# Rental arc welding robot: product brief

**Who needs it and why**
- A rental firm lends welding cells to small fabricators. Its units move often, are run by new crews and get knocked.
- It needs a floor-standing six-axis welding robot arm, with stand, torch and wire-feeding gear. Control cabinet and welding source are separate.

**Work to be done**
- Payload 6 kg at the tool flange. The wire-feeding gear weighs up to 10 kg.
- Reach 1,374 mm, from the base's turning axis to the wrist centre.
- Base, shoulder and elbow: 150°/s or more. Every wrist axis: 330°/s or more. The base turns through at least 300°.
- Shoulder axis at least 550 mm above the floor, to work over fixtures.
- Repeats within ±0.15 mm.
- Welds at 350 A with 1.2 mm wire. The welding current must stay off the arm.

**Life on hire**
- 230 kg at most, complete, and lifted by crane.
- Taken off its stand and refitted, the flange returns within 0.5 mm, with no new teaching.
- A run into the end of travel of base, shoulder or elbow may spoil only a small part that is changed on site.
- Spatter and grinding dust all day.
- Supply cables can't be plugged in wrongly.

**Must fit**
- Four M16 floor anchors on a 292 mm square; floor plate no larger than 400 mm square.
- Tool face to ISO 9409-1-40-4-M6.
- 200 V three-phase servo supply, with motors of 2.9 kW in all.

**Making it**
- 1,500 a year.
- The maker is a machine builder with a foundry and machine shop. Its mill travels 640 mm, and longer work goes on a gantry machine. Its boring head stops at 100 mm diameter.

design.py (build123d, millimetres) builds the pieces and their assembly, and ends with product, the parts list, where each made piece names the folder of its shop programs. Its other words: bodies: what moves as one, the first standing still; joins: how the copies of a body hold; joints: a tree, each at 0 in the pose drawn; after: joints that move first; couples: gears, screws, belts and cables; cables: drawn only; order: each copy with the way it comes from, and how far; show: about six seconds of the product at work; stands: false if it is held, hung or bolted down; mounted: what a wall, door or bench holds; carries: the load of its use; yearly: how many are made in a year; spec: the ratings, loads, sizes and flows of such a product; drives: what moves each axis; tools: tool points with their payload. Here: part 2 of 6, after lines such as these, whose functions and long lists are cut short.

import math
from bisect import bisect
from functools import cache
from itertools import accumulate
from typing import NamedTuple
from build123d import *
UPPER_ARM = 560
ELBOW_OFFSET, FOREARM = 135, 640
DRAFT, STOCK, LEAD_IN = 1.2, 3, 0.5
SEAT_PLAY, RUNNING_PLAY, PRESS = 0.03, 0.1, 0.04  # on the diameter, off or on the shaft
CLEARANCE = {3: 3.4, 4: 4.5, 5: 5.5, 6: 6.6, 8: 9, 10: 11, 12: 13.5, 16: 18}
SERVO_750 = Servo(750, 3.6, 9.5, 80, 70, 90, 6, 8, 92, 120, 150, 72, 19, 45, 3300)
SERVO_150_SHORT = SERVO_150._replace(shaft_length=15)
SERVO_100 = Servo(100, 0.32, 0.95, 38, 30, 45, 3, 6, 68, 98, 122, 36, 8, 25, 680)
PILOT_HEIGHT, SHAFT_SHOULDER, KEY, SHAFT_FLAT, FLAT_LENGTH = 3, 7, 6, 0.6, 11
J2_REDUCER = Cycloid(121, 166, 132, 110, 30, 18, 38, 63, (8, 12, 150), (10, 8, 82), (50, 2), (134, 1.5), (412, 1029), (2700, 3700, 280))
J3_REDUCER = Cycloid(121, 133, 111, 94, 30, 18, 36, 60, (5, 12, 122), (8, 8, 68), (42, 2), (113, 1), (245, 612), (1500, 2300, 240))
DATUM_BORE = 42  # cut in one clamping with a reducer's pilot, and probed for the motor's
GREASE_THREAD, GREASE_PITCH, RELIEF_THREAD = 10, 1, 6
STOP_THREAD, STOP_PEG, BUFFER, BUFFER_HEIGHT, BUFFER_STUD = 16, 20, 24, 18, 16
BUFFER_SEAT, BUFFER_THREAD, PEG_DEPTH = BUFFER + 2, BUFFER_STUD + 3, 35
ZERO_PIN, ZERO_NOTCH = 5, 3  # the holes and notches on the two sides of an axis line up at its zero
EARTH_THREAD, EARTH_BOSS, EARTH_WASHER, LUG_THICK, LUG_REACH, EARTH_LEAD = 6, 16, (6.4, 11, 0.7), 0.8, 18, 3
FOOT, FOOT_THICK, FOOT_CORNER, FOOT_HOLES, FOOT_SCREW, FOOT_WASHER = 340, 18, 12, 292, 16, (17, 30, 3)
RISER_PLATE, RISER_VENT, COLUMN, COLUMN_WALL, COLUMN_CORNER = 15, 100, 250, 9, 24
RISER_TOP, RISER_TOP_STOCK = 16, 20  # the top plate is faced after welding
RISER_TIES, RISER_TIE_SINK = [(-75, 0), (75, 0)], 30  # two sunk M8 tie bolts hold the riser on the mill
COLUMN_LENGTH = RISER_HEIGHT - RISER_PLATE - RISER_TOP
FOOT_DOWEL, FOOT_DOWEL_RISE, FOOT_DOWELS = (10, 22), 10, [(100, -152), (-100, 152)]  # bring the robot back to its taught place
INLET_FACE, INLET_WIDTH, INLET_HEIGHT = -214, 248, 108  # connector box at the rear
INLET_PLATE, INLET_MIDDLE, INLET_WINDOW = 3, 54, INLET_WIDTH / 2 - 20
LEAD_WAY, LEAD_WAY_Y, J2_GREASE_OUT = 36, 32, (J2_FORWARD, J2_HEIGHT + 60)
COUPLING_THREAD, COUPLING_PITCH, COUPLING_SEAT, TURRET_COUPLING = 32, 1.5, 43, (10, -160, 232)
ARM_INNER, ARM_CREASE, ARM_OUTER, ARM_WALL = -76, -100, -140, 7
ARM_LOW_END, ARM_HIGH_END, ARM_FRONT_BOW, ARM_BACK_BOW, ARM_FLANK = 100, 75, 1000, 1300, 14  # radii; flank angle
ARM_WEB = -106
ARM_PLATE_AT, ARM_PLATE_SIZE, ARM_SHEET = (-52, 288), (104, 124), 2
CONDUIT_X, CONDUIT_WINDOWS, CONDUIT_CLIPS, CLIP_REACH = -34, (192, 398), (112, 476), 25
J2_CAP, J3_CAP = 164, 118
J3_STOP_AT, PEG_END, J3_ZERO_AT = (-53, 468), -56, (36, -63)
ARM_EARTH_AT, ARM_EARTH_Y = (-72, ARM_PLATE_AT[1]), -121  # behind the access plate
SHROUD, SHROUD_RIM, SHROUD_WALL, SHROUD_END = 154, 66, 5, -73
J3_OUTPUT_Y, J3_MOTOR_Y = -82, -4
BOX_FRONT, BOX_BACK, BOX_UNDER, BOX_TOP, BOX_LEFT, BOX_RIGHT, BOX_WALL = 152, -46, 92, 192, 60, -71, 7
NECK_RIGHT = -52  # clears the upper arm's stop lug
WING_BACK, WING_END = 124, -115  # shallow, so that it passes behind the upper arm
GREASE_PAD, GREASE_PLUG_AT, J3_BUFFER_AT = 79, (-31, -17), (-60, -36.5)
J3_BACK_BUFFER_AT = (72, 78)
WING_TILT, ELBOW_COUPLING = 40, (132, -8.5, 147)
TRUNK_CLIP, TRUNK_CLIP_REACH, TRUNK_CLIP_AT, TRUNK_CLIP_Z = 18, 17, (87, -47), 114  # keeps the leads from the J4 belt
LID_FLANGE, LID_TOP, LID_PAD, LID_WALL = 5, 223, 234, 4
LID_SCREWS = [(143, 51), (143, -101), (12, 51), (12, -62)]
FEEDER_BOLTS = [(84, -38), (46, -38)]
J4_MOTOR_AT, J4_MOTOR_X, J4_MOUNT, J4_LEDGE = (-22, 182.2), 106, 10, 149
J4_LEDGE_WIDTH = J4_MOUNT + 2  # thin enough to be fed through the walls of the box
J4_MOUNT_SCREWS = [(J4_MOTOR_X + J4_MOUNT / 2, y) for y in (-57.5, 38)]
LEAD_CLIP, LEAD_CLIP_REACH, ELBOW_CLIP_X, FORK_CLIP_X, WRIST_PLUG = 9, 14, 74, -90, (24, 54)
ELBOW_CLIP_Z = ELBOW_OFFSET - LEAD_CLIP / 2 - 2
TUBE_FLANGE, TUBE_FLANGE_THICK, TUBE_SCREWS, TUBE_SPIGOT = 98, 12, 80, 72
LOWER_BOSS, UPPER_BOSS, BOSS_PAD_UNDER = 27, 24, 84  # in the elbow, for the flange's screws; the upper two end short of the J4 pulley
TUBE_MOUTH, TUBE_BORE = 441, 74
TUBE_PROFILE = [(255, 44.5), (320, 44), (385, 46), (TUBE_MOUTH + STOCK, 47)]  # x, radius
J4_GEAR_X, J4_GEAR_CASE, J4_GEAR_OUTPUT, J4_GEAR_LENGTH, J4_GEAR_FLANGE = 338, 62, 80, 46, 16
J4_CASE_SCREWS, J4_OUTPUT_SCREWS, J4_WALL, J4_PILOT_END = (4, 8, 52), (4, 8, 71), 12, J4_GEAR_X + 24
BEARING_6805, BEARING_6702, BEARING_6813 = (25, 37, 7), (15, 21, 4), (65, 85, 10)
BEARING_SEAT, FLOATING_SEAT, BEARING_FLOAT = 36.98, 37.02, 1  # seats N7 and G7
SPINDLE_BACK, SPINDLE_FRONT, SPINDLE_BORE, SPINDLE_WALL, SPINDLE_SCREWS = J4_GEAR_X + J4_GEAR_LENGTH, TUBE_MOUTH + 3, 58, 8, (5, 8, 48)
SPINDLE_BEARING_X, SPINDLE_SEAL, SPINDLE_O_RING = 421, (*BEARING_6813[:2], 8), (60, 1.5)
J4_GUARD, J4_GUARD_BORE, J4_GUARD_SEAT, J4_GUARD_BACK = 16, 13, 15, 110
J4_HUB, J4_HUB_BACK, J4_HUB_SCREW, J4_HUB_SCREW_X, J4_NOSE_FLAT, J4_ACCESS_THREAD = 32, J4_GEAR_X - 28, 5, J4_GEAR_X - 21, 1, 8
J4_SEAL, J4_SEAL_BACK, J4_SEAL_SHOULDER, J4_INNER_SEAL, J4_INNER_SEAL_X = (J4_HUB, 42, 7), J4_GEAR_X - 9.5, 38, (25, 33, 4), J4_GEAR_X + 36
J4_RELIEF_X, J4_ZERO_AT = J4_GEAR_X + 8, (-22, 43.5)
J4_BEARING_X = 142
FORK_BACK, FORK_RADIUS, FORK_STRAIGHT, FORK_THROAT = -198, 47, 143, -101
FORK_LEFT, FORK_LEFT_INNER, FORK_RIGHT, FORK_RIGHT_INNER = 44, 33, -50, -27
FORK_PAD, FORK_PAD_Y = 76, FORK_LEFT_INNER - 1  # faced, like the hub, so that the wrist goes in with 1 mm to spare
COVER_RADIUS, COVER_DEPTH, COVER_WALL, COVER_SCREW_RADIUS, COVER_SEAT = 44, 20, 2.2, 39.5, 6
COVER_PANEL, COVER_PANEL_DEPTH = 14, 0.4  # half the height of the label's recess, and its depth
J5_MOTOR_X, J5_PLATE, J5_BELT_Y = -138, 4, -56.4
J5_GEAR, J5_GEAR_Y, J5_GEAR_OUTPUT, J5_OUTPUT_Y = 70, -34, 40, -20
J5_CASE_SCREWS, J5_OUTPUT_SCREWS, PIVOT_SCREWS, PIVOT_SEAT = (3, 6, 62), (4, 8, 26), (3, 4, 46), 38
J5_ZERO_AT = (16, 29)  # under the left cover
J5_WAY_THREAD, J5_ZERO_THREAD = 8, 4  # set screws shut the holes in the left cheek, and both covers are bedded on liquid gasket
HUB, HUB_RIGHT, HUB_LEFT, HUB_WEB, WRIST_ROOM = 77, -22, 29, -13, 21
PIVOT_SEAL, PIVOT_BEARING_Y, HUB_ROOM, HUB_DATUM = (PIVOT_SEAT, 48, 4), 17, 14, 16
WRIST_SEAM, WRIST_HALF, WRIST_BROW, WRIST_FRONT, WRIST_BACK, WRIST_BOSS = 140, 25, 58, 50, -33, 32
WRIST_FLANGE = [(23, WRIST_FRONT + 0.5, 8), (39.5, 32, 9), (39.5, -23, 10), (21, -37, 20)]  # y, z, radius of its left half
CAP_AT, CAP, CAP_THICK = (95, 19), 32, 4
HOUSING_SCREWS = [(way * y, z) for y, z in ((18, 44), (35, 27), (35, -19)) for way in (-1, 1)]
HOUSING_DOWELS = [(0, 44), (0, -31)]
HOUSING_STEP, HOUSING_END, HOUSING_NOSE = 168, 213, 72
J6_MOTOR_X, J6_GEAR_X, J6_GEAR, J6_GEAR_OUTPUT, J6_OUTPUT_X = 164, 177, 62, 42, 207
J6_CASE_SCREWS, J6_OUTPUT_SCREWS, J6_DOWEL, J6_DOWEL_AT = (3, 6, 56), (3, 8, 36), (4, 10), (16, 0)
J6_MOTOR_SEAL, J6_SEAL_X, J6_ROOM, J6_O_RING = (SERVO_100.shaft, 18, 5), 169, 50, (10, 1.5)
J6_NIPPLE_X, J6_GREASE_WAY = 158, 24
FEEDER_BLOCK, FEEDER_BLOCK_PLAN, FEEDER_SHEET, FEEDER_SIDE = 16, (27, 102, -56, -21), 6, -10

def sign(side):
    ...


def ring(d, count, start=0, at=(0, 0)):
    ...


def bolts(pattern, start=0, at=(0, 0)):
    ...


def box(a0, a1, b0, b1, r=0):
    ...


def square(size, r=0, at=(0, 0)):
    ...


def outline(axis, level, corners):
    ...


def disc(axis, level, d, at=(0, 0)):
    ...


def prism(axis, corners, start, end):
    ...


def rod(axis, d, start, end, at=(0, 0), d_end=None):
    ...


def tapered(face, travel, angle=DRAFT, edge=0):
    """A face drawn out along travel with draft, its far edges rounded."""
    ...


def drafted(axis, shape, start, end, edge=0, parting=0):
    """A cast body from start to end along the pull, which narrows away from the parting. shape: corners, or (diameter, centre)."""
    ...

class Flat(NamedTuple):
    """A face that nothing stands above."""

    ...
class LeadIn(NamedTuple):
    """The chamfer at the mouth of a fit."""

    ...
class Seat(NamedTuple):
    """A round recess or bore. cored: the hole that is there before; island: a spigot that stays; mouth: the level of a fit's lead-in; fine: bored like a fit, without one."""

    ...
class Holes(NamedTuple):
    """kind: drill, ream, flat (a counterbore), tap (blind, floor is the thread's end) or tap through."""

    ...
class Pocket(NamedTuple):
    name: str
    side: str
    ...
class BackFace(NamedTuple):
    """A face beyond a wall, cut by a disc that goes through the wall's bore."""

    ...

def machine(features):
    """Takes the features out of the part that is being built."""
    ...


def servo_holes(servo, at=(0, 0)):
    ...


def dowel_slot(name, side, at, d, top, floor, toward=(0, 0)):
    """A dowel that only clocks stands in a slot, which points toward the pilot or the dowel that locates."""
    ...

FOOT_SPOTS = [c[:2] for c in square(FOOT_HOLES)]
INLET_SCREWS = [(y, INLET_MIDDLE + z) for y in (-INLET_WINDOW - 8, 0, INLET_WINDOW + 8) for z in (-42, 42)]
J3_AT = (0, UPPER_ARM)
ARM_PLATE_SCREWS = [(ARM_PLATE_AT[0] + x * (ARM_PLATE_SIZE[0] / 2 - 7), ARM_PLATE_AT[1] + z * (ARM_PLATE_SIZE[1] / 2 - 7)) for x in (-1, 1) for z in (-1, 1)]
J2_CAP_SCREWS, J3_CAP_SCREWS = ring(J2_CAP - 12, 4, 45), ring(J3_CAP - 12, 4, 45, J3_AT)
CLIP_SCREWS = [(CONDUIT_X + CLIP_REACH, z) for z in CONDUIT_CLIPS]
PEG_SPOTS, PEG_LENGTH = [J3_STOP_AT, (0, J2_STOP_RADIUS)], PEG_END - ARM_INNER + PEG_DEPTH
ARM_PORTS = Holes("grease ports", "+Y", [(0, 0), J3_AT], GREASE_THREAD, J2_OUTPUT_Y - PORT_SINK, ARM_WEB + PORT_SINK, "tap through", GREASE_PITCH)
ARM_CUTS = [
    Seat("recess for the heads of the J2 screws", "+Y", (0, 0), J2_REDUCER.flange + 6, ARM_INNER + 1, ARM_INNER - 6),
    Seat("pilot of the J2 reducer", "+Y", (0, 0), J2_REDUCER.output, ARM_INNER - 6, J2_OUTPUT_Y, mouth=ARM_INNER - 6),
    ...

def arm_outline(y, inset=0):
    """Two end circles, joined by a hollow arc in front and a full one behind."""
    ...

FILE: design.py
@cache
def arm_skin():
    outer = ARM_OUTER - 2
    with BuildPart() as arm:
        add(tapered(arm_outline(ARM_CREASE), Vector(0, ARM_INNER - ARM_CREASE, 0), 1.5, 4))
        add(tapered(arm_outline(ARM_CREASE), Vector(0, outer - ARM_CREASE, 0), ARM_FLANK, 6))
        for z in (190, 385):  # pads for labels
            add(tapered(outline("Y", ARM_INNER - 1, box(-70, -10, z - 22, z + 22, 4)), Vector(0, 2, 0), 20))
        for d, at in ((J2_CAP - 24, (0, 0)), (J3_CAP - 22, J3_AT)):
            add(tapered(disc("Y", outer, d, at), Vector(0, ARM_WEB - STOCK - outer, 0), 3, 4), mode=Mode.SUBTRACT)
            add([rod("Y", 18, ARM_PORTS.top, ARM_INNER, at, 22), rod("Y", 18, ARM_PORTS.floor, ARM_WEB - STOCK - 1, at, 21)], mode=Mode.SUBTRACT)
    return arm.part


@cache
def arm_cores():
    inner, outer = ARM_INNER - ARM_WALL, ARM_OUTER + ARM_WALL
    with BuildPart() as room:
        add(tapered(arm_outline(ARM_CREASE, ARM_WALL), Vector(0, inner - ARM_CREASE, 0), 1.5, 4))
        add(tapered(arm_outline(ARM_CREASE, ARM_WALL), Vector(0, outer - ARM_CREASE, 0), ARM_FLANK, 4))
        add([rod("Y", J2_REDUCER.flange + 16, -150, -70), rod("Y", 128, -150, -70, J3_AT)], mode=Mode.SUBTRACT)
        add(prism("Y", box(-130, 130, 70, UPPER_ARM - 30), -150, -70), mode=Mode.INTERSECT)
        add([rod("Y", 20, -145, ARM_OUTER + 17, at, 16) for at in CLIP_SCREWS], mode=Mode.SUBTRACT)
        add([rod("Y", 44, ARM_INNER, ARM_OUTER, at) for at in PEG_SPOTS], mode=Mode.SUBTRACT)
        add(rod("Y", EARTH_BOSS, ARM_EARTH_Y + 2, ARM_OUTER, ARM_EARTH_AT, EARTH_BOSS + 3), mode=Mode.SUBTRACT)
        (x, z), (width, height) = ARM_PLATE_AT, ARM_PLATE_SIZE
        add(drafted("Y", box(x - width / 2 + 13, x + width / 2 - 13, z - height / 2 + 13, z + height / 2 - 13, 10), -95, -56, parting=ARM_CREASE))
        for z in CONDUIT_WINDOWS:
            add(drafted("Y", box(CONDUIT_X - 22, CONDUIT_X + 22, z - 62, z + 62, 21), -162, -124, parting=ARM_CREASE))
    return (room.part,)


def make_upper_arm():
    with BuildPart() as arm:
        add(arm_skin())
        add(arm_cores()[0], mode=Mode.SUBTRACT)
        machine([*ARM_CUTS, ARM_PORTS])
    return arm.part


# ================================================================ elbow
J4_AT = (0, ELBOW_OFFSET)
J3_CASE_Y = J3_OUTPUT_Y + J3_REDUCER.flange_to
J3_CASE_SPOTS = bolts(J3_REDUCER.case_screws)
TUBE_SPOTS = [c[:2] for c in square(TUBE_SCREWS)]
FOREARM_SPOTS = [(y, ELBOW_OFFSET + z) for y, z in TUBE_SPOTS]
WING_PLUG_AT = (-100, 164)
ELBOW_CLIP_AT = (ELBOW_CLIP_X, LEAD_CLIP_REACH)
ELBOW_CUTS = [  # bores and threads
    Seat("recess for the J3 reducer", "-Y", (0, 0), J3_REDUCER.flange + 4, SHROUD_END - 1, J3_CASE_Y, cored=100),
    Seat("pilot of the J3 reducer", "-Y", (0, 0), J3_REDUCER.case, J3_CASE_Y, -20, cored=40, mouth=J3_CASE_Y),
    Seat("seat of the J3 seal", "-Y", (0, 0), 47, -20, -13, cored=34, mouth=-20),
    Seat("datum bore", "-Y", (0, 0), DATUM_BORE, -13, J3_MOTOR_Y - 3, cored=34),
    Holes("J3 reducer threads", "-Y", J3_CASE_SPOTS, 5, J3_CASE_Y, J3_CASE_Y + 14, "tap"),
    Holes("zero pin hole", "-Y", [J3_ZERO_AT], ZERO_PIN, SHROUD_END, SHROUD_END + 8, "ream"),
    Holes("seat of the back buffer", "-Y", [J3_BACK_BUFFER_AT], BUFFER_SEAT, NECK_RIGHT - 3, NECK_RIGHT, "flat"),
    Holes("thread of the back buffer", "-Y", [J3_BACK_BUFFER_AT], STOP_THREAD, NECK_RIGHT, NECK_RIGHT + BUFFER_THREAD, "tap"),
    Flat("rim of the shroud", "+Y", SHROUD_RIM),
    Seat("face of the J3 motor", "+Y", (0, 0), 112, J3_MOTOR_Y + 4, J3_MOTOR_Y, cored=34),
    Seat("pilot of the J3 motor", "+Y", (0, 0), SERVO_750.pilot, J3_MOTOR_Y, J3_MOTOR_Y - 4, cored=34, mouth=J3_MOTOR_Y),
    Holes("J3 motor threads", "+Y", servo_holes(SERVO_750), 6, J3_MOTOR_Y, J3_MOTOR_Y - 10, "tap"),
    Flat("front face", "+X", BOX_FRONT),
    Pocket("step beside the forearm's pad", "+X", box(TUBE_FLANGE / 2 + 1.5, BOX_LEFT + 16, BOX_UNDER - 16, BOX_TOP + 16, 8.5), BOX_FRONT, BOX_FRONT - 2, 16),
    Seat("pilot of the forearm tube", "+X", J4_AT, TUBE_SPIGOT, BOX_FRONT, BOX_FRONT - 3, mouth=BOX_FRONT),
    Seat("way of the J4 shaft", "+X", J4_AT, 33, BOX_FRONT - 3, BOX_FRONT - 14),
    Seat("seat of the J4 bearing", "+X", J4_AT, BEARING_SEAT, BOX_FRONT - 3, J4_BEARING_X, cored=33, mouth=BOX_FRONT - 3),
    Holes("lower forearm threads", "+X", FOREARM_SPOTS[:2], 10, BOX_FRONT, BOX_FRONT - 20, "tap"),
    Holes("upper forearm threads", "+X", FOREARM_SPOTS[2:], 10, BOX_FRONT, BOX_FRONT - UPPER_BOSS - 1, "tap through"),
    Holes("thread of the inspection plug", "+X", [WING_PLUG_AT], 12, BOX_FRONT, BOX_FRONT - 14, "tap through", 1.5),
    Holes("seat of the grease plug", "+X", [GREASE_PLUG_AT], 22, GREASE_PAD + 3, GREASE_PAD, "flat"),
    Holes("seat of the buffer", "+X", [J3_BUFFER_AT], BUFFER_SEAT, GREASE_PAD + 3, GREASE_PAD - 1, "flat"),
    Holes("grease port", "+X", [GREASE_PLUG_AT], GREASE_THREAD, GREASE_PAD, GREASE_PAD - 10, "tap", GREASE_PITCH),
    Holes("grease way", "+X", [GREASE_PLUG_AT], 5, GREASE_PAD - 12, 48),
    Holes("buffer thread", "+X", [J3_BUFFER_AT], STOP_THREAD, GREASE_PAD - 1, GREASE_PAD - 1 - BUFFER_THREAD, "tap"),
    Flat("top face", "+Z", BOX_TOP),
    *[Pocket("ledge of the J4 motor mount", "+Z", box(x - 11, x + 11, y - 6.5, y + 6.5, 5.5), J4_LEDGE + 4, J4_LEDGE, 10) for x, y in J4_MOUNT_SCREWS],
    Holes("threads of the J4 motor mount", "+Z", J4_MOUNT_SCREWS, 5, J4_LEDGE, J4_LEDGE - 12, "tap"),
    Holes("seat of the lead clip", "+Z", [ELBOW_CLIP_AT], 20, ELBOW_CLIP_Z + 4, ELBOW_CLIP_Z, "flat"),
    Holes("thread of the lead clip", "+Z", [ELBOW_CLIP_AT], 4, ELBOW_CLIP_Z, ELBOW_CLIP_Z - 9, "tap through"),
    Holes("seat of the trunk's clip", "+Z", [TRUNK_CLIP_AT], 16, TRUNK_CLIP_Z + 14, TRUNK_CLIP_Z, "flat"),
    Holes("thread of the trunk's clip", "+Z", [TRUNK_CLIP_AT], 4, TRUNK_CLIP_Z, TRUNK_CLIP_Z - 9, "tap"),
    Holes("lid threads", "+Z", LID_SCREWS, 4, BOX_TOP, BOX_TOP - 9, "tap"),
]
WING_CUTS = [
    Holes("seat of the coupling", "-Y", [ELBOW_COUPLING[::2]], COUPLING_SEAT, ELBOW_COUPLING[1] - 3, ELBOW_COUPLING[1], "flat"),
    Holes("thread of the coupling", "-Y", [ELBOW_COUPLING[::2]], COUPLING_THREAD, ELBOW_COUPLING[1], ELBOW_COUPLING[1] + 25, "tap", COUPLING_PITCH),
]


@cache
def elbow_skin():
    front, top, back = BOX_FRONT + 4, BOX_TOP + 4, BOX_BACK - 2
    with BuildPart() as wing:
        add(drafted("Y", [(102, 80), (front, 80), (front, top), (WING_BACK - 1.5, top), (WING_BACK - 1.5, 162, 6), (115, 150, 6)], WING_END - 1, 0))
        extrude(outline("X", 100, [(0, 200), (WING_END, 200), (WING_END, 122, 8), (-88, BOX_UNDER - 2, 8), (0, BOX_UNDER - 5)]), 70, dir=(1, 0, 0), mode=Mode.INTERSECT)
    with BuildPart() as elbow:
        add(drafted("Y", [(front, top), (0, top), (back, 130, 14), (back, 40), (50, 40), (72, BOX_UNDER - 5, 12), (front, BOX_UNDER - 5)], NECK_RIGHT, BOX_LEFT, edge=(0, 8)))
        add(drafted("Y", [(front, top), (0, top), (back + 6, 138, 6), (back + 6, 120, 6), (66, 120, 12), (88, BOX_UNDER - 5, 8), (front, BOX_UNDER - 5)], BOX_RIGHT, 0, edge=3))
        add(wing.part)
        add(drafted("Y", [(146, BOX_UNDER), (40, BOX_UNDER), (40, 30), (70, 18)], NECK_RIGHT + 2, 40, edge=3))
        pad = [(front, BOX_UNDER), (BOX_FRONT - LOWER_BOSS - 12, BOX_UNDER), (BOX_FRONT - LOWER_BOSS, BOSS_PAD_UNDER, 6), (front, BOSS_PAD_UNDER)]
        add(drafted("Y", pad, -TUBE_FLANGE / 2, TUBE_FLANGE / 2))  # wall under the lower forearm threads, behind the tube's flange
        for x in (16, 97):  # ribs on the left side
            add(tapered(outline("Y", BOX_LEFT - 1, box(x - 7, x + 7, 92, 142, 6)), Vector(0, 5, 0), 25))
        add(drafted("Y", (SHROUD + 2, (0, 0)), SHROUD_END, SHROUD_RIM - 0.5, edge=(1.5, 1)))
        add(drafted("Y", (SHROUD - 4.5, (0, 0)), SHROUD_RIM - 1, SHROUD_RIM + 4))  # stock that the jaws grip
        add(drafted("Y", box(50, GREASE_PAD + 1.5, -37, 0, 3), SHROUD_END + 1, 14, edge=2))
        add(drafted("Y", box(48, GREASE_PAD + 1, J3_BUFFER_AT[1] - 14, -24, 3), SHROUD_END + 0.5, J3_BUFFER_AT[0] + 14))  # bosses of the buffers
        add(drafted("Y", (2 * STOP_THREAD + 2, J3_BACK_BUFFER_AT), NECK_RIGHT - 2, 0))
    return elbow.part


@cache
def elbow_cores():
    front, inside = BOX_FRONT - 13, SHROUD - 2 * SHROUD_WALL
    with BuildPart() as room:
        add(prism("Y", [(front, 180, 4), (-2, 180, 6), (BOX_BACK + 9, 128, 8), (BOX_BACK + 9, 50), (50, 50), (70, BOX_UNDER + 4, 14), (front, BOX_UNDER + 4, 4)], NECK_RIGHT + BOX_WALL, BOX_LEFT - BOX_WALL))
        add(prism("Y", [(front, 180, 4), (21, 180, 4), (21, 129, 4), (76, 129, 14), (96, BOX_UNDER + 4, 6), (front, BOX_UNDER + 4, 4)], BOX_RIGHT + BOX_WALL, 0))
        add(prism("Y", [(138, BOX_UNDER + 8), (46, BOX_UNDER + 8), (46, 22), (64, 22), (138, BOX_UNDER + 2)], NECK_RIGHT + 9, 32))
        add(prism("X", box(WING_END + 7, -50, 128, 180, 5), WING_BACK + 6, front + 2))
        add(prism("X", [(-99, 134, 3), (-79, 110, 3), (-50, 110), (-50, 141), (-99, 141, 3)], ELBOW_COUPLING[0] - 11, ELBOW_COUPLING[0] + 11))  # way of the leads from the coupling
        add(drafted("Y", box(22, front, 170, BOX_TOP + 24, 4), BOX_RIGHT + BOX_WALL, 45))
        add(rod("Y", SHROUD, -80, 80), mode=Mode.SUBTRACT)
        add(rod("Y", 2 * STOP_THREAD + 2, NECK_RIGHT, NECK_RIGHT + 30, J3_BACK_BUFFER_AT, 2 * STOP_THREAD - 2), mode=Mode.SUBTRACT)
        add([rod("X", 20, BOX_FRONT - (LOWER_BOSS if z < ELBOW_OFFSET else UPPER_BOSS), BOX_FRONT, (y, z), 22) for y, z in FOREARM_SPOTS], mode=Mode.SUBTRACT)
        for x, y in J4_MOUNT_SCREWS:
            add(prism("Z", box(x - J4_LEDGE_WIDTH / 2, x + J4_LEDGE_WIDTH / 2, *sorted((y - math.copysign(5.5, y), y * 2)), 3), 80, J4_LEDGE + STOCK), mode=Mode.SUBTRACT)
        add([rod("Z", 14, 174, BOX_TOP + 4, at) for at in LID_SCREWS], mode=Mode.SUBTRACT)
        add(prism("Z", box(ELBOW_CLIP_X - 6, ELBOW_CLIP_X + 6, LEAD_CLIP_REACH - 6, BOX_LEFT, 5), ELBOW_CLIP_Z - 8, ELBOW_CLIP_Z + 2), mode=Mode.SUBTRACT)
        add(rod("Z", 14, BOX_UNDER, TRUNK_CLIP_Z + 2, TRUNK_CLIP_AT, 12), mode=Mode.SUBTRACT)
        add(prism("Z", square(LEAD_WAY, 9, (0, LEAD_WAY_Y)), 60, 90))  # way of the J3 leads
        add(prism("Y", box(46, 58, GREASE_PLUG_AT[1] - 4, GREASE_PLUG_AT[1] + 4, 3), GREASE_PLUG_AT[0] - 4, -19))  # leads the grease past the reducer's case
        add(drafted("Y", (inside, (0, 0)), J3_MOTOR_Y + STOCK, SHROUD_RIM + 20, edge=4, parting=J3_MOTOR_Y + STOCK))
        add([rod("Y", 38, -30, 5), rod("Y", J3_REDUCER.case - 5, -23, -55), rod("Y", J3_REDUCER.flange - 1, J3_CASE_Y - STOCK, SHROUD_END - 20, d_end=J3_REDUCER.flange - 3)])
    with BuildPart() as prop:  # stands between the front buffer's boss and the parting
        add(drafted("Y", box(40, 96, -62, -30, 4), J3_BUFFER_AT[0] + 13, 6))
        add([elbow_skin(), rod("Y", SHROUD - 8, -80, 80)], mode=Mode.SUBTRACT)
    return room.part, prop.part


def make_elbow_housing():
    with BuildPart() as elbow:
        add(elbow_skin())
        add(elbow_cores()[0], mode=Mode.SUBTRACT)
        machine(ELBOW_CUTS)
        for solid in (solid for feature in WING_CUTS for solid in feature.solids()):
            add(Rot(WING_TILT, 0, 0) * solid, mode=Mode.SUBTRACT)
    return elbow.part


LID_SLOPE = ((45, BOX_TOP + LID_FLANGE - 1), (12, LID_TOP))  # y, z at the foot and the crest of the left slope
LAMP_WAY = Vector(0, LID_SLOPE[1][1] - LID_SLOPE[0][1], LID_SLOPE[0][0] - LID_SLOPE[1][0]).normalized()

LAMP_AT, LAMP_THREAD = Vector(78, *((a + b) / 2 for a, b in zip(*LID_SLOPE))), 16
LID_CUTS = [
    Flat("joint face", "-Z", BOX_TOP),
    Holes("screw holes", "-Z", LID_SCREWS, CLEARANCE[4], BOX_TOP, BOX_TOP + LID_FLANGE + 0.5),
    Flat("pad of the feeder", "+Z", LID_PAD),
    Holes("feeder threads", "+Z", FEEDER_BOLTS, 8, LID_PAD, LID_TOP - LID_WALL - 1, "tap through"),
]


@cache
def lid_skin():
    (foot, low), (crest, top), wall = *LID_SLOPE, LID_WALL
    with BuildPart() as lid:
        loft([outline("Z", low, box(19, 147, BOX_RIGHT + 1, foot)), outline("Z", top, box(21, 128, BOX_RIGHT + 3, crest))], ruled=True)
        fillet([e for e in lid.edges() if e.bounding_box().max.Z > low + 1], 5)
        loft([outline("Z", low, box(WING_BACK + 1.5, 146.8, -93, -50, 4)), outline("Z", top - 4, box(WING_BACK + 2.5, 130.6, -76, -50, 1.5))], ruled=True)
        add(drafted("Z", [(150, 57, 6), (5, 57, 6), (5, BOX_RIGHT + 0.5, 6), (WING_BACK + 1, BOX_RIGHT + 0.5, 3), (WING_BACK + 1, -109, 6), (150, -109, 6)], BOX_TOP - 2, BOX_TOP + LID_FLANGE, parting=0))
        add(tapered(outline("Z", top - 2, box(25, 104, -60, -16, 5)), Vector(0, 0, LID_PAD + 2 - top + 2), 12))
        loft([outline("Z", BOX_TOP - 3, box(23, 146, BOX_RIGHT + 5, foot + 2, 3)), outline("Z", top - wall, box(25, 125, BOX_RIGHT + 7, crest - 1.5, 3))], ruled=True, mode=Mode.SUBTRACT)
        add(tapered(outline("Z", top - wall - 1, box(29, 100, -56, -20, 4)), Vector(0, 0, LID_PAD - top + 1), 12), mode=Mode.SUBTRACT)
        add([rod("Z", 15, top - wall, LID_PAD - 2, at, 16.5) for at in FEEDER_BOLTS])
    return lid.part


def make_elbow_lid():
    with BuildPart() as lid:
        add(lid_skin())
        machine(LID_CUTS)
        add(Solid.make_cylinder(LAMP_THREAD / 2, 8, Plane(LAMP_AT + LAMP_WAY, z_dir=-LAMP_WAY)), mode=Mode.SUBTRACT)
    return lid.part


# ================================================================ forearm tube
TUBE_SEAT = BOX_FRONT + TUBE_FLANGE_THICK
J4_CASE_SPOTS = bolts(J4_CASE_SCREWS, 22.5)
NIPPLE_AT, NIPPLE_FACE, TUBE_UNDER = (0, 52), 433, -TUBE_PROFILE[1][1]
TUBE_CUTS = [  # bores
    Flat("end of the spigot", "-X", BOX_FRONT - 2.5, 4),
    Seat("flange face", "-X", (0, 0), 146, BOX_FRONT - 2.5, BOX_FRONT, island=TUBE_SPIGOT - SEAT_PLAY),
    Holes("flange holes", "-X", TUBE_SPOTS, CLEARANCE[10], BOX_FRONT, TUBE_SEAT + 7),
    *[Pocket("seat of a flange screw", side, box(TUBE_SEAT, TUBE_SEAT + 16, *sorted((y * 27.5, y * 60)), 4.2), sign(side) * 52, sign(side) * 31, 8) for side in ("+Z", "-Z") for y in (-1, 1)],
    Flat("mouth", "+X", TUBE_MOUTH),
    Seat("room for the J4 output", "+X", (0, 0), J4_GEAR_OUTPUT + 2, TUBE_MOUTH, J4_PILOT_END, cored=54),
    Seat("seat of the spindle's bearing and seal", "+X", (0, 0), BEARING_6813[1] + 0.02, TUBE_MOUTH, SPINDLE_BEARING_X - BEARING_FLOAT, cored=J4_GEAR_OUTPUT + 2, mouth=TUBE_MOUTH),
    Seat("pilot of the J4 gear", "+X", (0, 0), J4_GEAR_CASE, J4_PILOT_END, J4_GEAR_X, cored=32, mouth=J4_PILOT_END),
    Seat("way of the J4 shaft", "+X", (0, 0), J4_SEAL_SHOULDER, J4_GEAR_X, J4_GEAR_X - J4_WALL - 4, cored=30),
    Seat("seat of the J4 seal", "+X", (0, 0), J4_SEAL[1], J4_GEAR_X, J4_SEAL_BACK, cored=J4_SEAL_SHOULDER, mouth=J4_GEAR_X),
    BackFace("seat of the J4 screws", "+X", (0, 0), 60, J4_GEAR_X - J4_WALL, 4, J4_SEAL_SHOULDER),
    Holes("J4 screw holes", "+X", J4_CASE_SPOTS, CLEARANCE[4], J4_GEAR_X, J4_GEAR_X - J4_WALL - 1),
    Holes("seat of the grease nipple", "+X", [NIPPLE_AT], 9, NIPPLE_FACE + 2, NIPPLE_FACE, "flat"),
    Holes("grease port", "+X", [NIPPLE_AT], 5, NIPPLE_FACE, NIPPLE_FACE - 8, "tap"),
    Holes("grease way", "+X", [NIPPLE_AT], 3, NIPPLE_FACE - 8, 414),
    Holes("zero pin hole", "+X", [J4_ZERO_AT], ZERO_NOTCH, TUBE_MOUTH, TUBE_MOUTH - 12, "ream"),
    Holes("grease outlet", "-Z", [(J4_RELIEF_X, 0)], RELIEF_THREAD, TUBE_UNDER - 2, -36, "tap through"),
    Holes("way to the hub's set screw", "-Z", [(J4_HUB_SCREW_X, 0)], J4_ACCESS_THREAD, TUBE_UNDER - 2, 2 - TUBE_BORE / 2, "tap through"),
]


@cache
def tube_skin():
    half = TUBE_FLANGE / 2
    with BuildPart() as root:
        add(rod("X", 118, TUBE_SEAT - 2, TUBE_PROFILE[0][0] + 8, d_end=2 * TUBE_PROFILE[0][1] - 3))
        add(prism("X", [(half - 0.5, 0), (half - 1.6, half - 1), (1.6 - half, half - 1), (0.5 - half, 0), (1.6 - half, 1 - half), (half - 1.6, 1 - half)], 140, 300), mode=Mode.INTERSECT)
    with BuildPart() as tube:
        with BuildSketch():
            with BuildLine():
                Spline((TUBE_SEAT - 4, 46), *TUBE_PROFILE)
                Polyline(TUBE_PROFILE[-1], (TUBE_PROFILE[-1][0] + 1, 0), (TUBE_SEAT - 4, 0), (TUBE_SEAT - 4, 46))
            make_face()
        revolve(axis=Axis.X)
        add(root.part)
        for y in (-1, 1):
            for z in (-1, 1):
                add(tapered(outline("Z", z * 70, box(TUBE_SEAT + 1, 300, *sorted((y * 29, y * 80)), 9)), Vector(0, 0, -z * 39), 2, 7), mode=Mode.SUBTRACT)
        with BuildPart():
            add(prism("X", [(half + 0.5, 0), (half - 0.5, half, 9), (0.5 - half, half, 9), (-0.5 - half, 0), (0.5 - half, -half, 9), (half - 0.5, -half, 9)], 140, 180))
            add(drafted("Z", box(BOX_FRONT - 6, TUBE_SEAT + 3, -60, 60), -60, 60), mode=Mode.INTERSECT)
        add(tapered(outline("Z", 40, box(384, NIPPLE_FACE + 1.5, -8, 8, 5)), Vector(0, 0, 17), 1.5, 4))
        add(tapered(outline("Z", 34, box(TUBE_MOUTH - 9, TUBE_MOUTH + 2, J4_ZERO_AT[0] - 5, J4_ZERO_AT[0] + 5, 2)), Vector(0, 0, 16), 2, 1))  # zero mark of J4
    return tube.part


@cache
def tube_cores():
    web = J4_GEAR_X - J4_WALL - 2.5
    with BuildPart() as room:
        profile = [(120, 0), (121, 31), (175, 31), (200, TUBE_BORE / 2, 30), (web, TUBE_BORE / 2, 5), (web, 16.5), (J4_GEAR_X + 2.5, 16.5), (J4_GEAR_X + 2.5, 28.5), (J4_PILOT_END + 2.5, 28.5), (J4_PILOT_END + 2.5, 38.5), (470, 38.5), (471, 0)]
        revolve(outline("Z", 0, profile), Axis.X)
        # The grease goes from the nipple round the spindle, over the gear's case to its open end, and down to the outlet.
        for start, end, height in ((406, 417, NIPPLE_AT[1] + 1), (J4_GEAR_X - 2, J4_PILOT_END + 8, 37), (J4_GEAR_X - 2, J4_PILOT_END - 5, -38)):
            add(prism("Z", box(start, end, -4, 4, 3), 0, height))
    return (room.part,)


def make_forearm_tube():
    with BuildPart() as tube:
        add(tube_skin())
        add(tube_cores()[0], mode=Mode.SUBTRACT)
        machine(TUBE_CUTS)
    return tube.part


# ================================================================ fork
SPINDLE_SEAT = SPINDLE_FRONT - FOREARM
J4_OUTPUT_SPOTS, SPINDLE_SPOTS = bolts(J4_OUTPUT_SCREWS, 22.5), bolts(SPINDLE_SCREWS, 22.5)
J5_CASE_SPOTS, PIVOT_SPOTS = bolts(J5_CASE_SCREWS, 30), bolts(PIVOT_SCREWS, 45)
COVER_SCREWS = [(COVER_SCREW_RADIUS, 0), (-41, COVER_SCREW_RADIUS), (-41, -COVER_SCREW_RADIUS), *(ring(2 * COVER_SCREW_RADIUS, 1, a, (-FORK_STRAIGHT, 0))[0] for a in (147, 213))]
J5_PLATE_SCREWS = [(-93, 27), (-93, -27), (-176, 0)]
FORK_CLIP_AT = (FORK_CLIP_X, -LEAD_CLIP_REACH)
FORK_CUTS = [  # bores and threads
    Flat("right face", "-Y", FORK_RIGHT, 2.5),
    Seat("seat of the J5 seal", "-Y", (0, 0), 52, FORK_RIGHT, FORK_RIGHT_INNER + 1, cored=44),
    Seat("pilot of the J5 gear", "-Y", (0, 0), J5_GEAR, FORK_RIGHT, J5_GEAR_Y, cored=52, mouth=FORK_RIGHT),
    BackFace("seat of the J5 screws", "-Y", (0, 0), 71, FORK_RIGHT_INNER - 1, 3, 52),
    Holes("J5 screw holes", "-Y", J5_CASE_SPOTS, CLEARANCE[3], J5_GEAR_Y, FORK_RIGHT_INNER),
    Seat("middle of the pad", "-Y", (0, 0), 51, FORK_PAD_Y - STOCK, FORK_PAD_Y, cored=30),
    BackFace("pad of the left cheek", "-Y", (0, 0), FORK_PAD + 2, FORK_PAD_Y - STOCK, STOCK, 52),
    Seat("seat of the pivot", "-Y", (0, 0), PIVOT_SEAT, FORK_PAD_Y, FORK_LEFT + STOCK, cored=30, fine=True),  # in line with the gear's pilot
    Holes("cover and motor plate threads", "-Y", COVER_SCREWS + J5_PLATE_SCREWS, 4, FORK_RIGHT, FORK_RIGHT + 9, "tap"),
    Flat("left face", "+Y", FORK_LEFT),
    LeadIn("seat of the pivot", "+Y", (0, 0), PIVOT_SEAT, FORK_LEFT),
    Holes("ways to the J5 screws", "+Y", J5_CASE_SPOTS, J5_WAY_THREAD, FORK_LEFT, FORK_PAD_Y - 0.5, "tap through"),
    Holes("pivot threads", "+Y", PIVOT_SPOTS, 3, FORK_LEFT, FORK_LEFT - 7, "tap"),
    Holes("cover and clip threads", "+Y", [*COVER_SCREWS, FORK_CLIP_AT], 4, FORK_LEFT, FORK_LEFT - 7, "tap"),
    Holes("zero pin hole at J5", "+Y", [J5_ZERO_AT], ZERO_NOTCH, FORK_LEFT, FORK_PAD_Y - 0.5, "ream"),
    Holes("thread of the zero hole's plug", "+Y", [J5_ZERO_AT], J5_ZERO_THREAD, FORK_LEFT, FORK_LEFT - 5.5, "tap"),
    Flat("rear face", "-X", FORK_BACK),
    Seat("pilot of the spindle", "-X", (0, 0), BEARING_6813[0], FORK_BACK, SPINDLE_SEAT, mouth=FORK_BACK),
    Holes("seat of the J4 guard tube", "-X", [(0, 0)], J4_GUARD_SEAT, SPINDLE_SEAT, SPINDLE_SEAT + 7, "ream"),
    Holes("spindle threads", "-X", SPINDLE_SPOTS, SPINDLE_SCREWS[0], SPINDLE_SEAT, SPINDLE_SEAT + 13, "tap"),
    Holes("zero pin hole at J4", "-X", [J4_ZERO_AT], ZERO_NOTCH, FORK_BACK + 4, FORK_BACK + 11, "ream"),
]


def stadium(radius):
    return box(-FORK_STRAIGHT - radius, radius, -radius, radius, radius)


@cache
def fork_skin():
    left, right, full = FORK_LEFT + 1.5, FORK_RIGHT - 1.5, FORK_RADIUS + 0.6
    with BuildPart() as root:
        add(prism("X", [(0, 49.5), (31, 48.6, 3), (43, 33, 6), (43, -33, 6), (31, -48.6, 3), (0, -49.5), (-31, -48.6, 3), (-43, -33, 6), (-43, 33, 6), (-31, 48.6, 3)], -200, -150))
        add(drafted("Y", [(-193, -60), (-168, -60), (-156, -44), (-156, 44), (-168, 60), (-193, 60)], -50, 50), mode=Mode.INTERSECT)
    with BuildPart() as collar:
        add(rod("X", 2 * TUBE_PROFILE[-1][1] - 1.5, FORK_BACK - 5, -160))
        add(drafted("Y", box(FORK_BACK - STOCK, -150, -60, 60), -50, 50), mode=Mode.INTERSECT)
    with BuildPart() as fork:
        add(drafted("Y", stadium(full), right, left, edge=5))
        add(prism("Z", box(FORK_THROAT, 80, FORK_RIGHT_INNER, FORK_LEFT_INNER, 5), -60, 60), mode=Mode.SUBTRACT)
        throat = [e for e in fork.edges() if e.bounding_box().min.X > FORK_THROAT - 0.1 and FORK_RIGHT_INNER - 0.1 < e.bounding_box().min.Y and e.bounding_box().max.Y < FORK_LEFT_INNER + 0.1 and e.bounding_box().size.Z < 60]
        fillet(throat, 4)
        add([root.part, collar.part, rod("Y", FORK_PAD, FORK_LEFT_INNER + 1, FORK_PAD_Y - 1.5, d_end=FORK_PAD - 2)])
        add(drafted("Y", [(FORK_RADIUS - 5, -6), (FORK_RADIUS + 3.5, 0, 1), (FORK_RADIUS - 5, 6)], FORK_RIGHT_INNER - 10, FORK_RIGHT_INNER - 3))  # zero mark of J5
    return fork.part


@cache
def fork_cores():
    with BuildPart() as room:
        add(drafted("Y", square(66, 7, (J5_MOTOR_X + 0.5, 0)), FORK_RIGHT - 16, FORK_LEFT + 16))
        add([rod("X", 32, SPINDLE_SEAT + 6, -160), prism("X", box(-24, 28, -24, 24, 12), SPINDLE_SEAT + 19, -160)])
    with BuildPart() as throat:
        add(drafted("Y", box(FORK_THROAT - 5, 66, -64, 64, 4), FORK_RIGHT_INNER - 5, FORK_LEFT_INNER + 5))
        add(fork_skin(), mode=Mode.SUBTRACT)
        add([rod("Y", 47, 0, FORK_RIGHT - 12, d_end=45), rod("Y", 34, 0, FORK_LEFT + 12, d_end=32.5)])
    return room.part, throat.part


def make_fork():
    with BuildPart() as fork:
        add(fork_skin())
        add([fork_cores()[0], rod("Y", 47, 0, FORK_RIGHT - 12, d_end=45), rod("Y", 34, 0, FORK_LEFT + 12, d_end=32.5)], mode=Mode.SUBTRACT)
        machine(FORK_CUTS)
    return fork.part


def cover_dome(wall):
    """The fork cover's crown, less wall; its joint face is z = 0."""
    profile = [(0, -wall), (COVER_RADIUS - wall + 0.03 * wall, -wall), (COVER_RADIUS - 0.3 - wall, 8 - wall / 2, 7 - wall), (28 - wall / 3, COVER_DEPTH - wall, 12 - wall), (0, COVER_DEPTH - wall)]
    half = outline("X", 0, profile)
    with BuildPart() as dome:
        revolve(half, Axis((0, 0, 0), (0, 0, -1)), 180)
        revolve(outline("X", -FORK_STRAIGHT, profile), Axis((-FORK_STRAIGHT, 0, 0), (0, 0, 1)), 180)
        extrude([half, outline("X", 0, [(-c[0], *c[1:]) for c in profile])], FORK_STRAIGHT, dir=(-1, 0, 0))
    return dome.part


def screw_notch(at, width, floor):
    """A drafted notch round a cover screw, open toward the rim."""
    out = Vector(at[0] - min(max(at[0], -FORK_STRAIGHT), 0), at[1]).normalized()
    notch = tapered(outline("Z", COVER_DEPTH + 2, box(-width / 2 - 0.6, 16, -width / 2 - 0.6, width / 2 + 0.6, width / 2)), Vector(0, 0, floor - COVER_DEPTH - 2), 2)
    return Plane((*at, 0), x_dir=out, z_dir=(0, 0, 1)).location * notch


@cache
def cover_outside():
    with BuildPart() as cover:
        add(cover_dome(0))
        add([screw_notch(at, 9.5, COVER_SEAT) for at in COVER_SCREWS], mode=Mode.SUBTRACT)
        add(tapered(outline("Z", COVER_DEPTH, box(-FORK_STRAIGHT - 2, 2, -COVER_PANEL, COVER_PANEL, 2)), Vector(0, 0, -COVER_PANEL_DEPTH), 20), mode=Mode.SUBTRACT)
    return cover.part


@cache
def cover_inside():
    with BuildPart() as room:
        add(cover_dome(COVER_WALL))
        add([screw_notch(at, 13.2, COVER_SEAT - COVER_WALL) for at in COVER_SCREWS], mode=Mode.SUBTRACT)
        add([rod("Z", 8, -3, COVER_SEAT - 1, at, 8.4) for at in COVER_SCREWS], mode=Mode.SUBTRACT)  # bosses under the screws
        add([rod("Z", CLEARANCE[4] + 0.2, -1, COVER_SEAT, at, CLEARANCE[4]) for at in COVER_SCREWS])
    return room.part


def make_fork_cover():
    with BuildPart() as cover:
        add(cover_outside())
        add(cover_inside(), mode=Mode.SUBTRACT)
    return cover.part


# ================================================================ wrist
J5_OUTPUT_SPOTS = bolts(J5_OUTPUT_SCREWS, 22.5)
WRIST_CUTS = [  # bores and threads
    Seat("right face of the hub", "-Y", (0, 0), HUB + 6, HUB_RIGHT - 4, HUB_RIGHT),
    Seat("pilot of the J5 gear", "-Y", (0, 0), J5_GEAR_OUTPUT, HUB_RIGHT, J5_OUTPUT_Y, mouth=HUB_RIGHT),
    Seat("datum bore", "-Y", (0, 0), HUB_DATUM, J5_OUTPUT_Y, HUB_WEB + 3, fine=True),
    Holes("J5 screw holes", "-Y", J5_OUTPUT_SPOTS, CLEARANCE[4], J5_OUTPUT_Y, HUB_WEB + 3),
    Seat("seat of the right cap", "-Y", CAP_AT, CAP, -WRIST_BOSS - 1, CAP_THICK - WRIST_BOSS, cored=26, mouth=-WRIST_BOSS),
    Seat("left face of the hub", "+Y", (0, 0), HUB + 6, HUB_LEFT + 4, HUB_LEFT, cored=26),
    Seat("way to the J5 screws", "+Y", (0, 0), 34, HUB_LEFT, HUB_ROOM - 3, cored=28),
    Seat("seat of the J5 screws", "+Y", (0, 0), 34, HUB_WEB + 3, HUB_WEB, cored=HUB_DATUM),
    Seat("seat of the pivot's seal", "+Y", (0, 0), PIVOT_SEAL[1], HUB_LEFT, HUB_LEFT - PIVOT_SEAL[2], cored=34, mouth=HUB_LEFT),
    Seat("seat of the pivot bearing", "+Y", (0, 0), FLOATING_SEAT, HUB_LEFT - PIVOT_SEAL[2], PIVOT_BEARING_Y - BEARING_FLOAT, cored=34, mouth=HUB_LEFT - PIVOT_SEAL[2]),
    Holes("zero pin hole", "+Y", [J5_ZERO_AT], ZERO_NOTCH, HUB_LEFT, HUB_LEFT - 7, "ream"),
    Seat("seat of the left cap", "+Y", CAP_AT, CAP, WRIST_BOSS + 1, WRIST_BOSS - CAP_THICK, cored=26, mouth=WRIST_BOSS),
    Flat("joint face", "+X", WRIST_SEAM),
    Holes("front housing threads", "+X", HOUSING_SCREWS[:2], 3, WRIST_SEAM, WRIST_SEAM - 8, "tap"),
    Holes("side housing threads", "+X", HOUSING_SCREWS[2:], 3, WRIST_SEAM, WRIST_SEAM - 10.5, "tap through"),
    Holes("dowel holes", "+X", HOUSING_DOWELS, 4, WRIST_SEAM, WRIST_SEAM - 6, "ream"),
]


def wrist_flange(more=0):
    """The outline of the flange between wrist body and J6 housing."""
    left = [(y + more, z + math.copysign(more, z), r) for y, z, r in WRIST_FLANGE]
    return [(0, left[0][1] + 0.6), *left, (0, left[-1][1] - 0.6), *((-y, z, r) for y, z, r in reversed(left))]


@cache
def wrist_skin():
    end = WRIST_SEAM + STOCK
    with BuildPart() as flange:
        add(prism("X", wrist_flange(), WRIST_SEAM - 14, end + 28))
        add(drafted("Y", box(WRIST_SEAM - 11, end + 40, -60, 60), -50, 50), mode=Mode.INTERSECT)
    with BuildPart() as wrist:
        add(drafted("Y", [(-5, -29), (60, WRIST_BACK + 1, 80), (end + 20, WRIST_BACK), (end + 20, WRIST_FRONT - 3), (73, WRIST_BROW, 16), (37, 30, 24), (8, 37.5, 12), (-12, 31)], -WRIST_HALF, WRIST_HALF, edge=9))
        add(drafted("Y", [(CAP_AT[0] - 21, -3, 20), (end + 24, -8), (end + 24, 38), (CAP_AT[0] - 21, 40, 20)], -WRIST_BOSS, WRIST_BOSS, edge=2))
        add(drafted("Y", box(CAP_AT[0] - 1, end + 22, 20, 44, 3), 2 - WRIST_BOSS, WRIST_BOSS - 2, edge=1.5))  # ridges beside the bosses
        add(flange.part)
        add(drafted("Y", (HUB + 1, (0, 0)), HUB_RIGHT - 2.5, HUB_LEFT + 2.5))
        add(drafted("Y", [(18, 20), (36, 20), (35, 37, 2), (29, 39, 2)], 0, HUB_LEFT - 1))  # lug beside the fork
        add(prism("Z", [(end, 0), (end - 1.2, 55), (end + 40, 55), (end + 40, -55), (end - 1.2, -55)], -60, 70), mode=Mode.SUBTRACT)
    return wrist.part


@cache
def wrist_cores():
    with BuildPart() as room:
        add(drafted("Y", [(10, -22), (60, -26), (WRIST_SEAM + 25, -26), (WRIST_SEAM + 25, 38), (118, 39), (78, 49, 10), (44, 23, 10), (10, 23)], -WRIST_ROOM, WRIST_ROOM, edge=3))
        add(prism("Y", box(0, 38.4, -40, 40), -30, HUB_WEB + 2), mode=Mode.SUBTRACT)
        add(prism("Y", box(0, 30, -40, 40), HUB_ROOM, 30), mode=Mode.SUBTRACT)
        add(drafted("Y", (64, (0, 0)), HUB_WEB + 2, HUB_ROOM, edge=3))
        add([rod("Y", 30, 0, HUB_LEFT + 14, d_end=28), drafted("Y", (28, CAP_AT), -WRIST_BOSS - 12, WRIST_BOSS + 12)])
    return (room.part,)


def make_wrist_body():
    with BuildPart() as wrist:
        add(wrist_skin())
        add(wrist_cores()[0], mode=Mode.SUBTRACT)
        machine(WRIST_CUTS)
    return wrist.part


J6_CASE_SPOTS = bolts(J6_CASE_SCREWS)
J6_NIPPLE_AT, J6_ROOM_X = (J6_NIPPLE_X, 0), J6_SEAL_X + J6_MOTOR_SEAL[2]
J6_MOTOR_ROOM = (24, SERVO_100.frame / 2 + 1)
HOUSING_DEEP_HOLES = [
    Holes("J6 gear threads", "+X", J6_CASE_SPOTS, 3, J6_GEAR_X, J6_GEAR_X - 7, "tap"),
    Holes("grease ways", "+X", [(0, way * J6_GREASE_WAY) for way in (-1, 1)], 2.5, J6_GEAR_X, J6_NIPPLE_X),
]
HOUSING_CUTS = [  # bores and threads
    Flat("joint face", "-X", WRIST_SEAM),
    Pocket("face of the J6 motor", "-X", box(*(way * half for half in J6_MOTOR_ROOM for way in (-1, 1)), 5.4), WRIST_SEAM, J6_MOTOR_X, 10),
    Seat("pilot of the J6 motor", "-X", (0, 0), SERVO_100.pilot, J6_MOTOR_X, J6_MOTOR_X + PILOT_HEIGHT + 0.5, mouth=J6_MOTOR_X),
    Seat("datum bore", "-X", (0, 0), 14, J6_MOTOR_X + PILOT_HEIGHT + 0.5, J6_GEAR_X + STOCK, fine=True),  # the motor's shaft passes through it
    Holes("J6 motor threads", "-X", servo_holes(SERVO_100), 3, J6_MOTOR_X, J6_MOTOR_X + 7, "tap"),
    Holes("screw holes", "-X", HOUSING_SCREWS, CLEARANCE[3], WRIST_SEAM, HOUSING_STEP + 1),
    Holes("dowel hole", "-X", HOUSING_DOWELS[:1], 4, WRIST_SEAM, WRIST_SEAM + 6, "ream"),
    dowel_slot("dowel slot", "-X", HOUSING_DOWELS[1], 4, WRIST_SEAM, WRIST_SEAM + 6, HOUSING_DOWELS[0]),
    Flat("end face", "+X", HOUSING_END),
    Seat("seat of the J6 gear", "+X", (0, 0), J6_GEAR, HOUSING_END, J6_GEAR_X, mouth=HOUSING_END),
    Seat("grease room", "+X", (0, 0), J6_ROOM, J6_GEAR_X, J6_ROOM_X, cored=14),
    Seat("seat of the motor's seal", "+X", (0, 0), J6_MOTOR_SEAL[1], J6_ROOM_X, J6_SEAL_X, cored=14, mouth=J6_ROOM_X),
    Holes("seats of the screws", "+X", HOUSING_SCREWS, 6.5, HOUSING_STEP + 1, HOUSING_STEP - 5, "flat"),
    Holes("zero notch", "+X", [(0, HOUSING_NOSE / 2 - 1)], ZERO_NOTCH, HOUSING_END, HOUSING_END - 5, "flat"),
    Holes("seat of the grease nipple", "+Z", [J6_NIPPLE_AT], 10, WRIST_FRONT + 2, WRIST_FRONT - 2, "flat"),
    Holes("grease port", "+Z", [J6_NIPPLE_AT], 6, WRIST_FRONT - 2, WRIST_FRONT - 10, "tap"),
    Holes("grease inlet", "+Z", [J6_NIPPLE_AT], 3, WRIST_FRONT - 10, J6_GREASE_WAY - 1.5),
    Holes("relief port", "-Z", [J6_NIPPLE_AT], RELIEF_THREAD, WRIST_FLANGE[-1][1] - 1, WRIST_FLANGE[-1][1] + 8, "tap"),
    Holes("grease outlet", "-Z", [J6_NIPPLE_AT], 3, WRIST_FLANGE[-1][1] + 7, 1.5 - J6_GREASE_WAY),
]


@cache
def housing_skin():
    start = WRIST_SEAM - 2
    with BuildPart() as housing:
        add(drafted("X", wrist_flange(0.3), start, HOUSING_STEP, edge=2, parting=start))
        add(tapered(outline("X", start, box(-11, 11, 20, WRIST_FRONT + 0.5, 4)), Vector(HOUSING_STEP + 5 - start, 0, 0), DRAFT, 3))
        add(drafted("X", (HOUSING_NOSE, (0, 0)), HOUSING_STEP - 4, HOUSING_END + 2, parting=start))
        add(tapered(outline("X", start, box(8, 28, 15, 36, 4)), Vector(HOUSING_STEP + 8 - start, 0, 0), DRAFT, 2))  # lug
        add(tapered(outline("X", start, box(*(way * (half - 1.5) for half in J6_MOTOR_ROOM for way in (-1, 1)), 6)), Vector(J6_MOTOR_X - 2 - start, 0, 0), 2, 3), mode=Mode.SUBTRACT)
        add(tapered(disc("X", HOUSING_END + 2, J6_GEAR - 4), Vector(J6_GEAR_X - HOUSING_END, 0, 0), 2, 3), mode=Mode.SUBTRACT)
    return housing.part


def make_j6_housing():
    with BuildPart() as housing:
        add(housing_skin())
        machine([*HOUSING_CUTS, *HOUSING_DEEP_HOLES])
    return housing.part


# ================================================================ riser and sheet pieces
class Blank(NamedTuple):
    """A flat piece: outline as corners or a diameter, and holes as (diameter, spots)."""

    thick: float
    shape: list | float
    holes: list


class Socket(NamedTuple):
    """A keyed circular connector on a square flange, which four screws clock."""

    at: tuple
    flange: float
    screw: int
    holes: float
    shell: float
    rear: float

    @property
    def spots(self):
        return [c[:2] for c in square(self.holes, at=self.at)]


RISER_BLANK = Blank(RISER_PLATE, square(FOOT, 6), [(CLEARANCE[FOOT_SCREW], FOOT_SPOTS), (RISER_VENT, [(0, 0)]), (20, RISER_TIES)])
RISER_TOP_BLANK = Blank(RISER_TOP_STOCK, RISER_BLANK.shape, RISER_BLANK.holes[:2])
RISER_TIE_HOLES = Holes("tie bolt holes", "+Z", RISER_TIES, CLEARANCE[8], RISER_TOP_STOCK, -3)
RISER_TOP_CUTS = [
    Flat("seat of the robot", "+Z", RISER_TOP, RISER_TOP_STOCK - RISER_TOP + 1),
    Holes("dowel holes", "+Z", FOOT_DOWELS, FOOT_DOWEL[0] - 0.02, RISER_TOP, RISER_TOP + FOOT_DOWEL_RISE - FOOT_DOWEL[1] - 0.5, "ream"),
]
# MIL-DTL-5015 shell 32 for the motors and MIL-DTL-26482 shell 20 for the signals, so that the cables can't be swapped
MOTOR_SOCKET, SIGNAL_SOCKET = Socket((-74, INLET_MIDDLE), 57, 4, 44.5, 50.8, 45), Socket((0, INLET_MIDDLE + 4), 39.5, 3, 29.4, 31.8, 30)
SOCKET_FLANGE, SOCKET_DEPTH = 3, 18
GAS_SPOT, BOARD_AT, BOARD, BOARD_THICK, BOARD_LIFT = (-30, 30), (68, INLET_MIDDLE), 62, 1.6, 10
STANDOFF, EARTH_SPOT, BOARD_PLUG = 4.2, (24, 28), (7, 25)
BOARD_HOLES = [c[:2] for c in square(BOARD - 9)]
CELL_ROW = 9.5  # two AA holders, either side of the board's middle
CELL_HOLDER_HOLES = [(way * 23.25, row - way * 6) for row in (-CELL_ROW, CELL_ROW) for way in (-1, 1)]
STANDOFF_SPOTS = [(BOARD_AT[0] + y, BOARD_AT[1] + z) for y, z in BOARD_HOLES]
INLET_BLANK = Blank(
    INLET_PLATE,
    box(4 - INLET_WIDTH / 2, INLET_WIDTH / 2 - 4, INLET_MIDDLE - 49, INLET_MIDDLE + 49, 5),
    [(CLEARANCE[5], [*INLET_SCREWS, EARTH_SPOT]), *((s.rear + 0.6, [s.at]) for s in (MOTOR_SOCKET, SIGNAL_SOCKET)), (12.6, [GAS_SPOT])],
)
SOCKET_THREADS = [Holes("socket threads", "+Z", s.spots, s.screw, INLET_PLATE, -1, "tap through") for s in (MOTOR_SOCKET, SIGNAL_SOCKET)]
ACCESS_BLANK = Blank(ARM_SHEET, box(*(c + way * size / 2 for c, size in zip(ARM_PLATE_AT, ARM_PLATE_SIZE) for way in (-1, 1)), 5), [(CLEARANCE[4], ARM_PLATE_SCREWS)])
J2_CAP_BLANK = Blank(ARM_SHEET, J2_CAP, [(CLEARANCE[4], J2_CAP_SCREWS)])

J3_CAP_BLANK = Blank(ARM_SHEET, J3_CAP, [(CLEARANCE[4], ring(J3_CAP - 12, 4, 45))])
J5_MOTOR_SPOTS = servo_holes(SERVO_150_SHORT, (J5_MOTOR_X, 0))
# The plate's own holes are wide, so that it slides to tension the belt.
J5_PLATE_BLANK = Blank(J5_PLATE, [(-87, -33, 5), (-87, 33, 5), (-160, 33, 9), (-168, 29, 4), (-168, 13, 5), (-181.5, 6, 4), (-181.5, -6, 4), (-168, -13, 5), (-168, -29, 4), (-160, -33, 9)], [(5.2, J5_PLATE_SCREWS), (SERVO_150_SHORT.pilot + 0.3, [(J5_MOTOR_X, 0)])])


def cut_blank(blank, more=()):
    with BuildPart() as plate:
        extrude(outline("Z", 0, blank.shape) if isinstance(blank.shape, list) else disc("Z", 0, blank.shape), blank.thick, dir=(0, 0, 1))
        for d, spots in [*blank.holes, *more]:
            with Locations(*spots):
                Hole(d / 2)
    return plate.part


def make_riser_plate():
    return cut_blank(RISER_BLANK)


def riser_top_blank():
    with BuildPart() as plate:
        add(cut_blank(RISER_TOP_BLANK))
        with Locations(*((*at, RISER_TOP_STOCK) for at in RISER_TIES)):
            CounterSinkHole(RISER_TIE_HOLES.d / 2, RISER_TIE_SINK / 2, counter_sink_angle=90)
    return plate.part


def make_riser_top_plate():
    with BuildPart() as plate:
        add(riser_top_blank())
        machine(RISER_TOP_CUTS)
    return plate.part


def make_riser_column():
    with BuildPart() as column:
        with BuildSketch():
            RectangleRounded(COLUMN, COLUMN, COLUMN_CORNER)
            RectangleRounded(COLUMN - 2 * COLUMN_WALL, COLUMN - 2 * COLUMN_WALL, COLUMN_CORNER - COLUMN_WALL, mode=Mode.SUBTRACT)
        extrude(amount=COLUMN_LENGTH)
    return column.part


def make_connector_plate():
    return cut_blank(INLET_BLANK, [(STANDOFF, STANDOFF_SPOTS), *((f.d, f.spots) for f in SOCKET_THREADS)])


def make_access_plate():
    return cut_blank(ACCESS_BLANK)


def make_j2_cap():
    return cut_blank(J2_CAP_BLANK)


def make_j3_cap():
    return cut_blank(J3_CAP_BLANK)


def make_j5_motor_plate():
    return cut_blank(J5_PLATE_BLANK, [(4, J5_MOTOR_SPOTS)])


def make_battery_board():
    return cut_blank(Blank(BOARD_THICK, square(BOARD, 2), [(3.2, BOARD_HOLES), (2.6, CELL_HOLDER_HOLES)]))


FEEDER_FOOT_Z, FEEDER_BEND = LID_PAD + FEEDER_BLOCK, (25, 68)
FEEDER_FOOT = [(FEEDER_BEND[0], FEEDER_SIDE - FEEDER_SHEET), (FEEDER_BEND[0], -60, 3), (106, -60, 3), (106, -20, 3), (FEEDER_BEND[1], -20, 3), (FEEDER_BEND[1], FEEDER_SIDE - FEEDER_SHEET)]
FEEDER_UPRIGHT = [(FEEDER_BEND[1], FEEDER_FOOT_Z + 2 * FEEDER_SHEET), (FEEDER_BEND[1], 280, 8), (48, 380, 8), (-66, 380, 8), (-66, 290, 8), (FEEDER_BEND[0], 280, 8), (FEEDER_BEND[0], FEEDER_FOOT_Z + 2 * FEEDER_SHEET)]
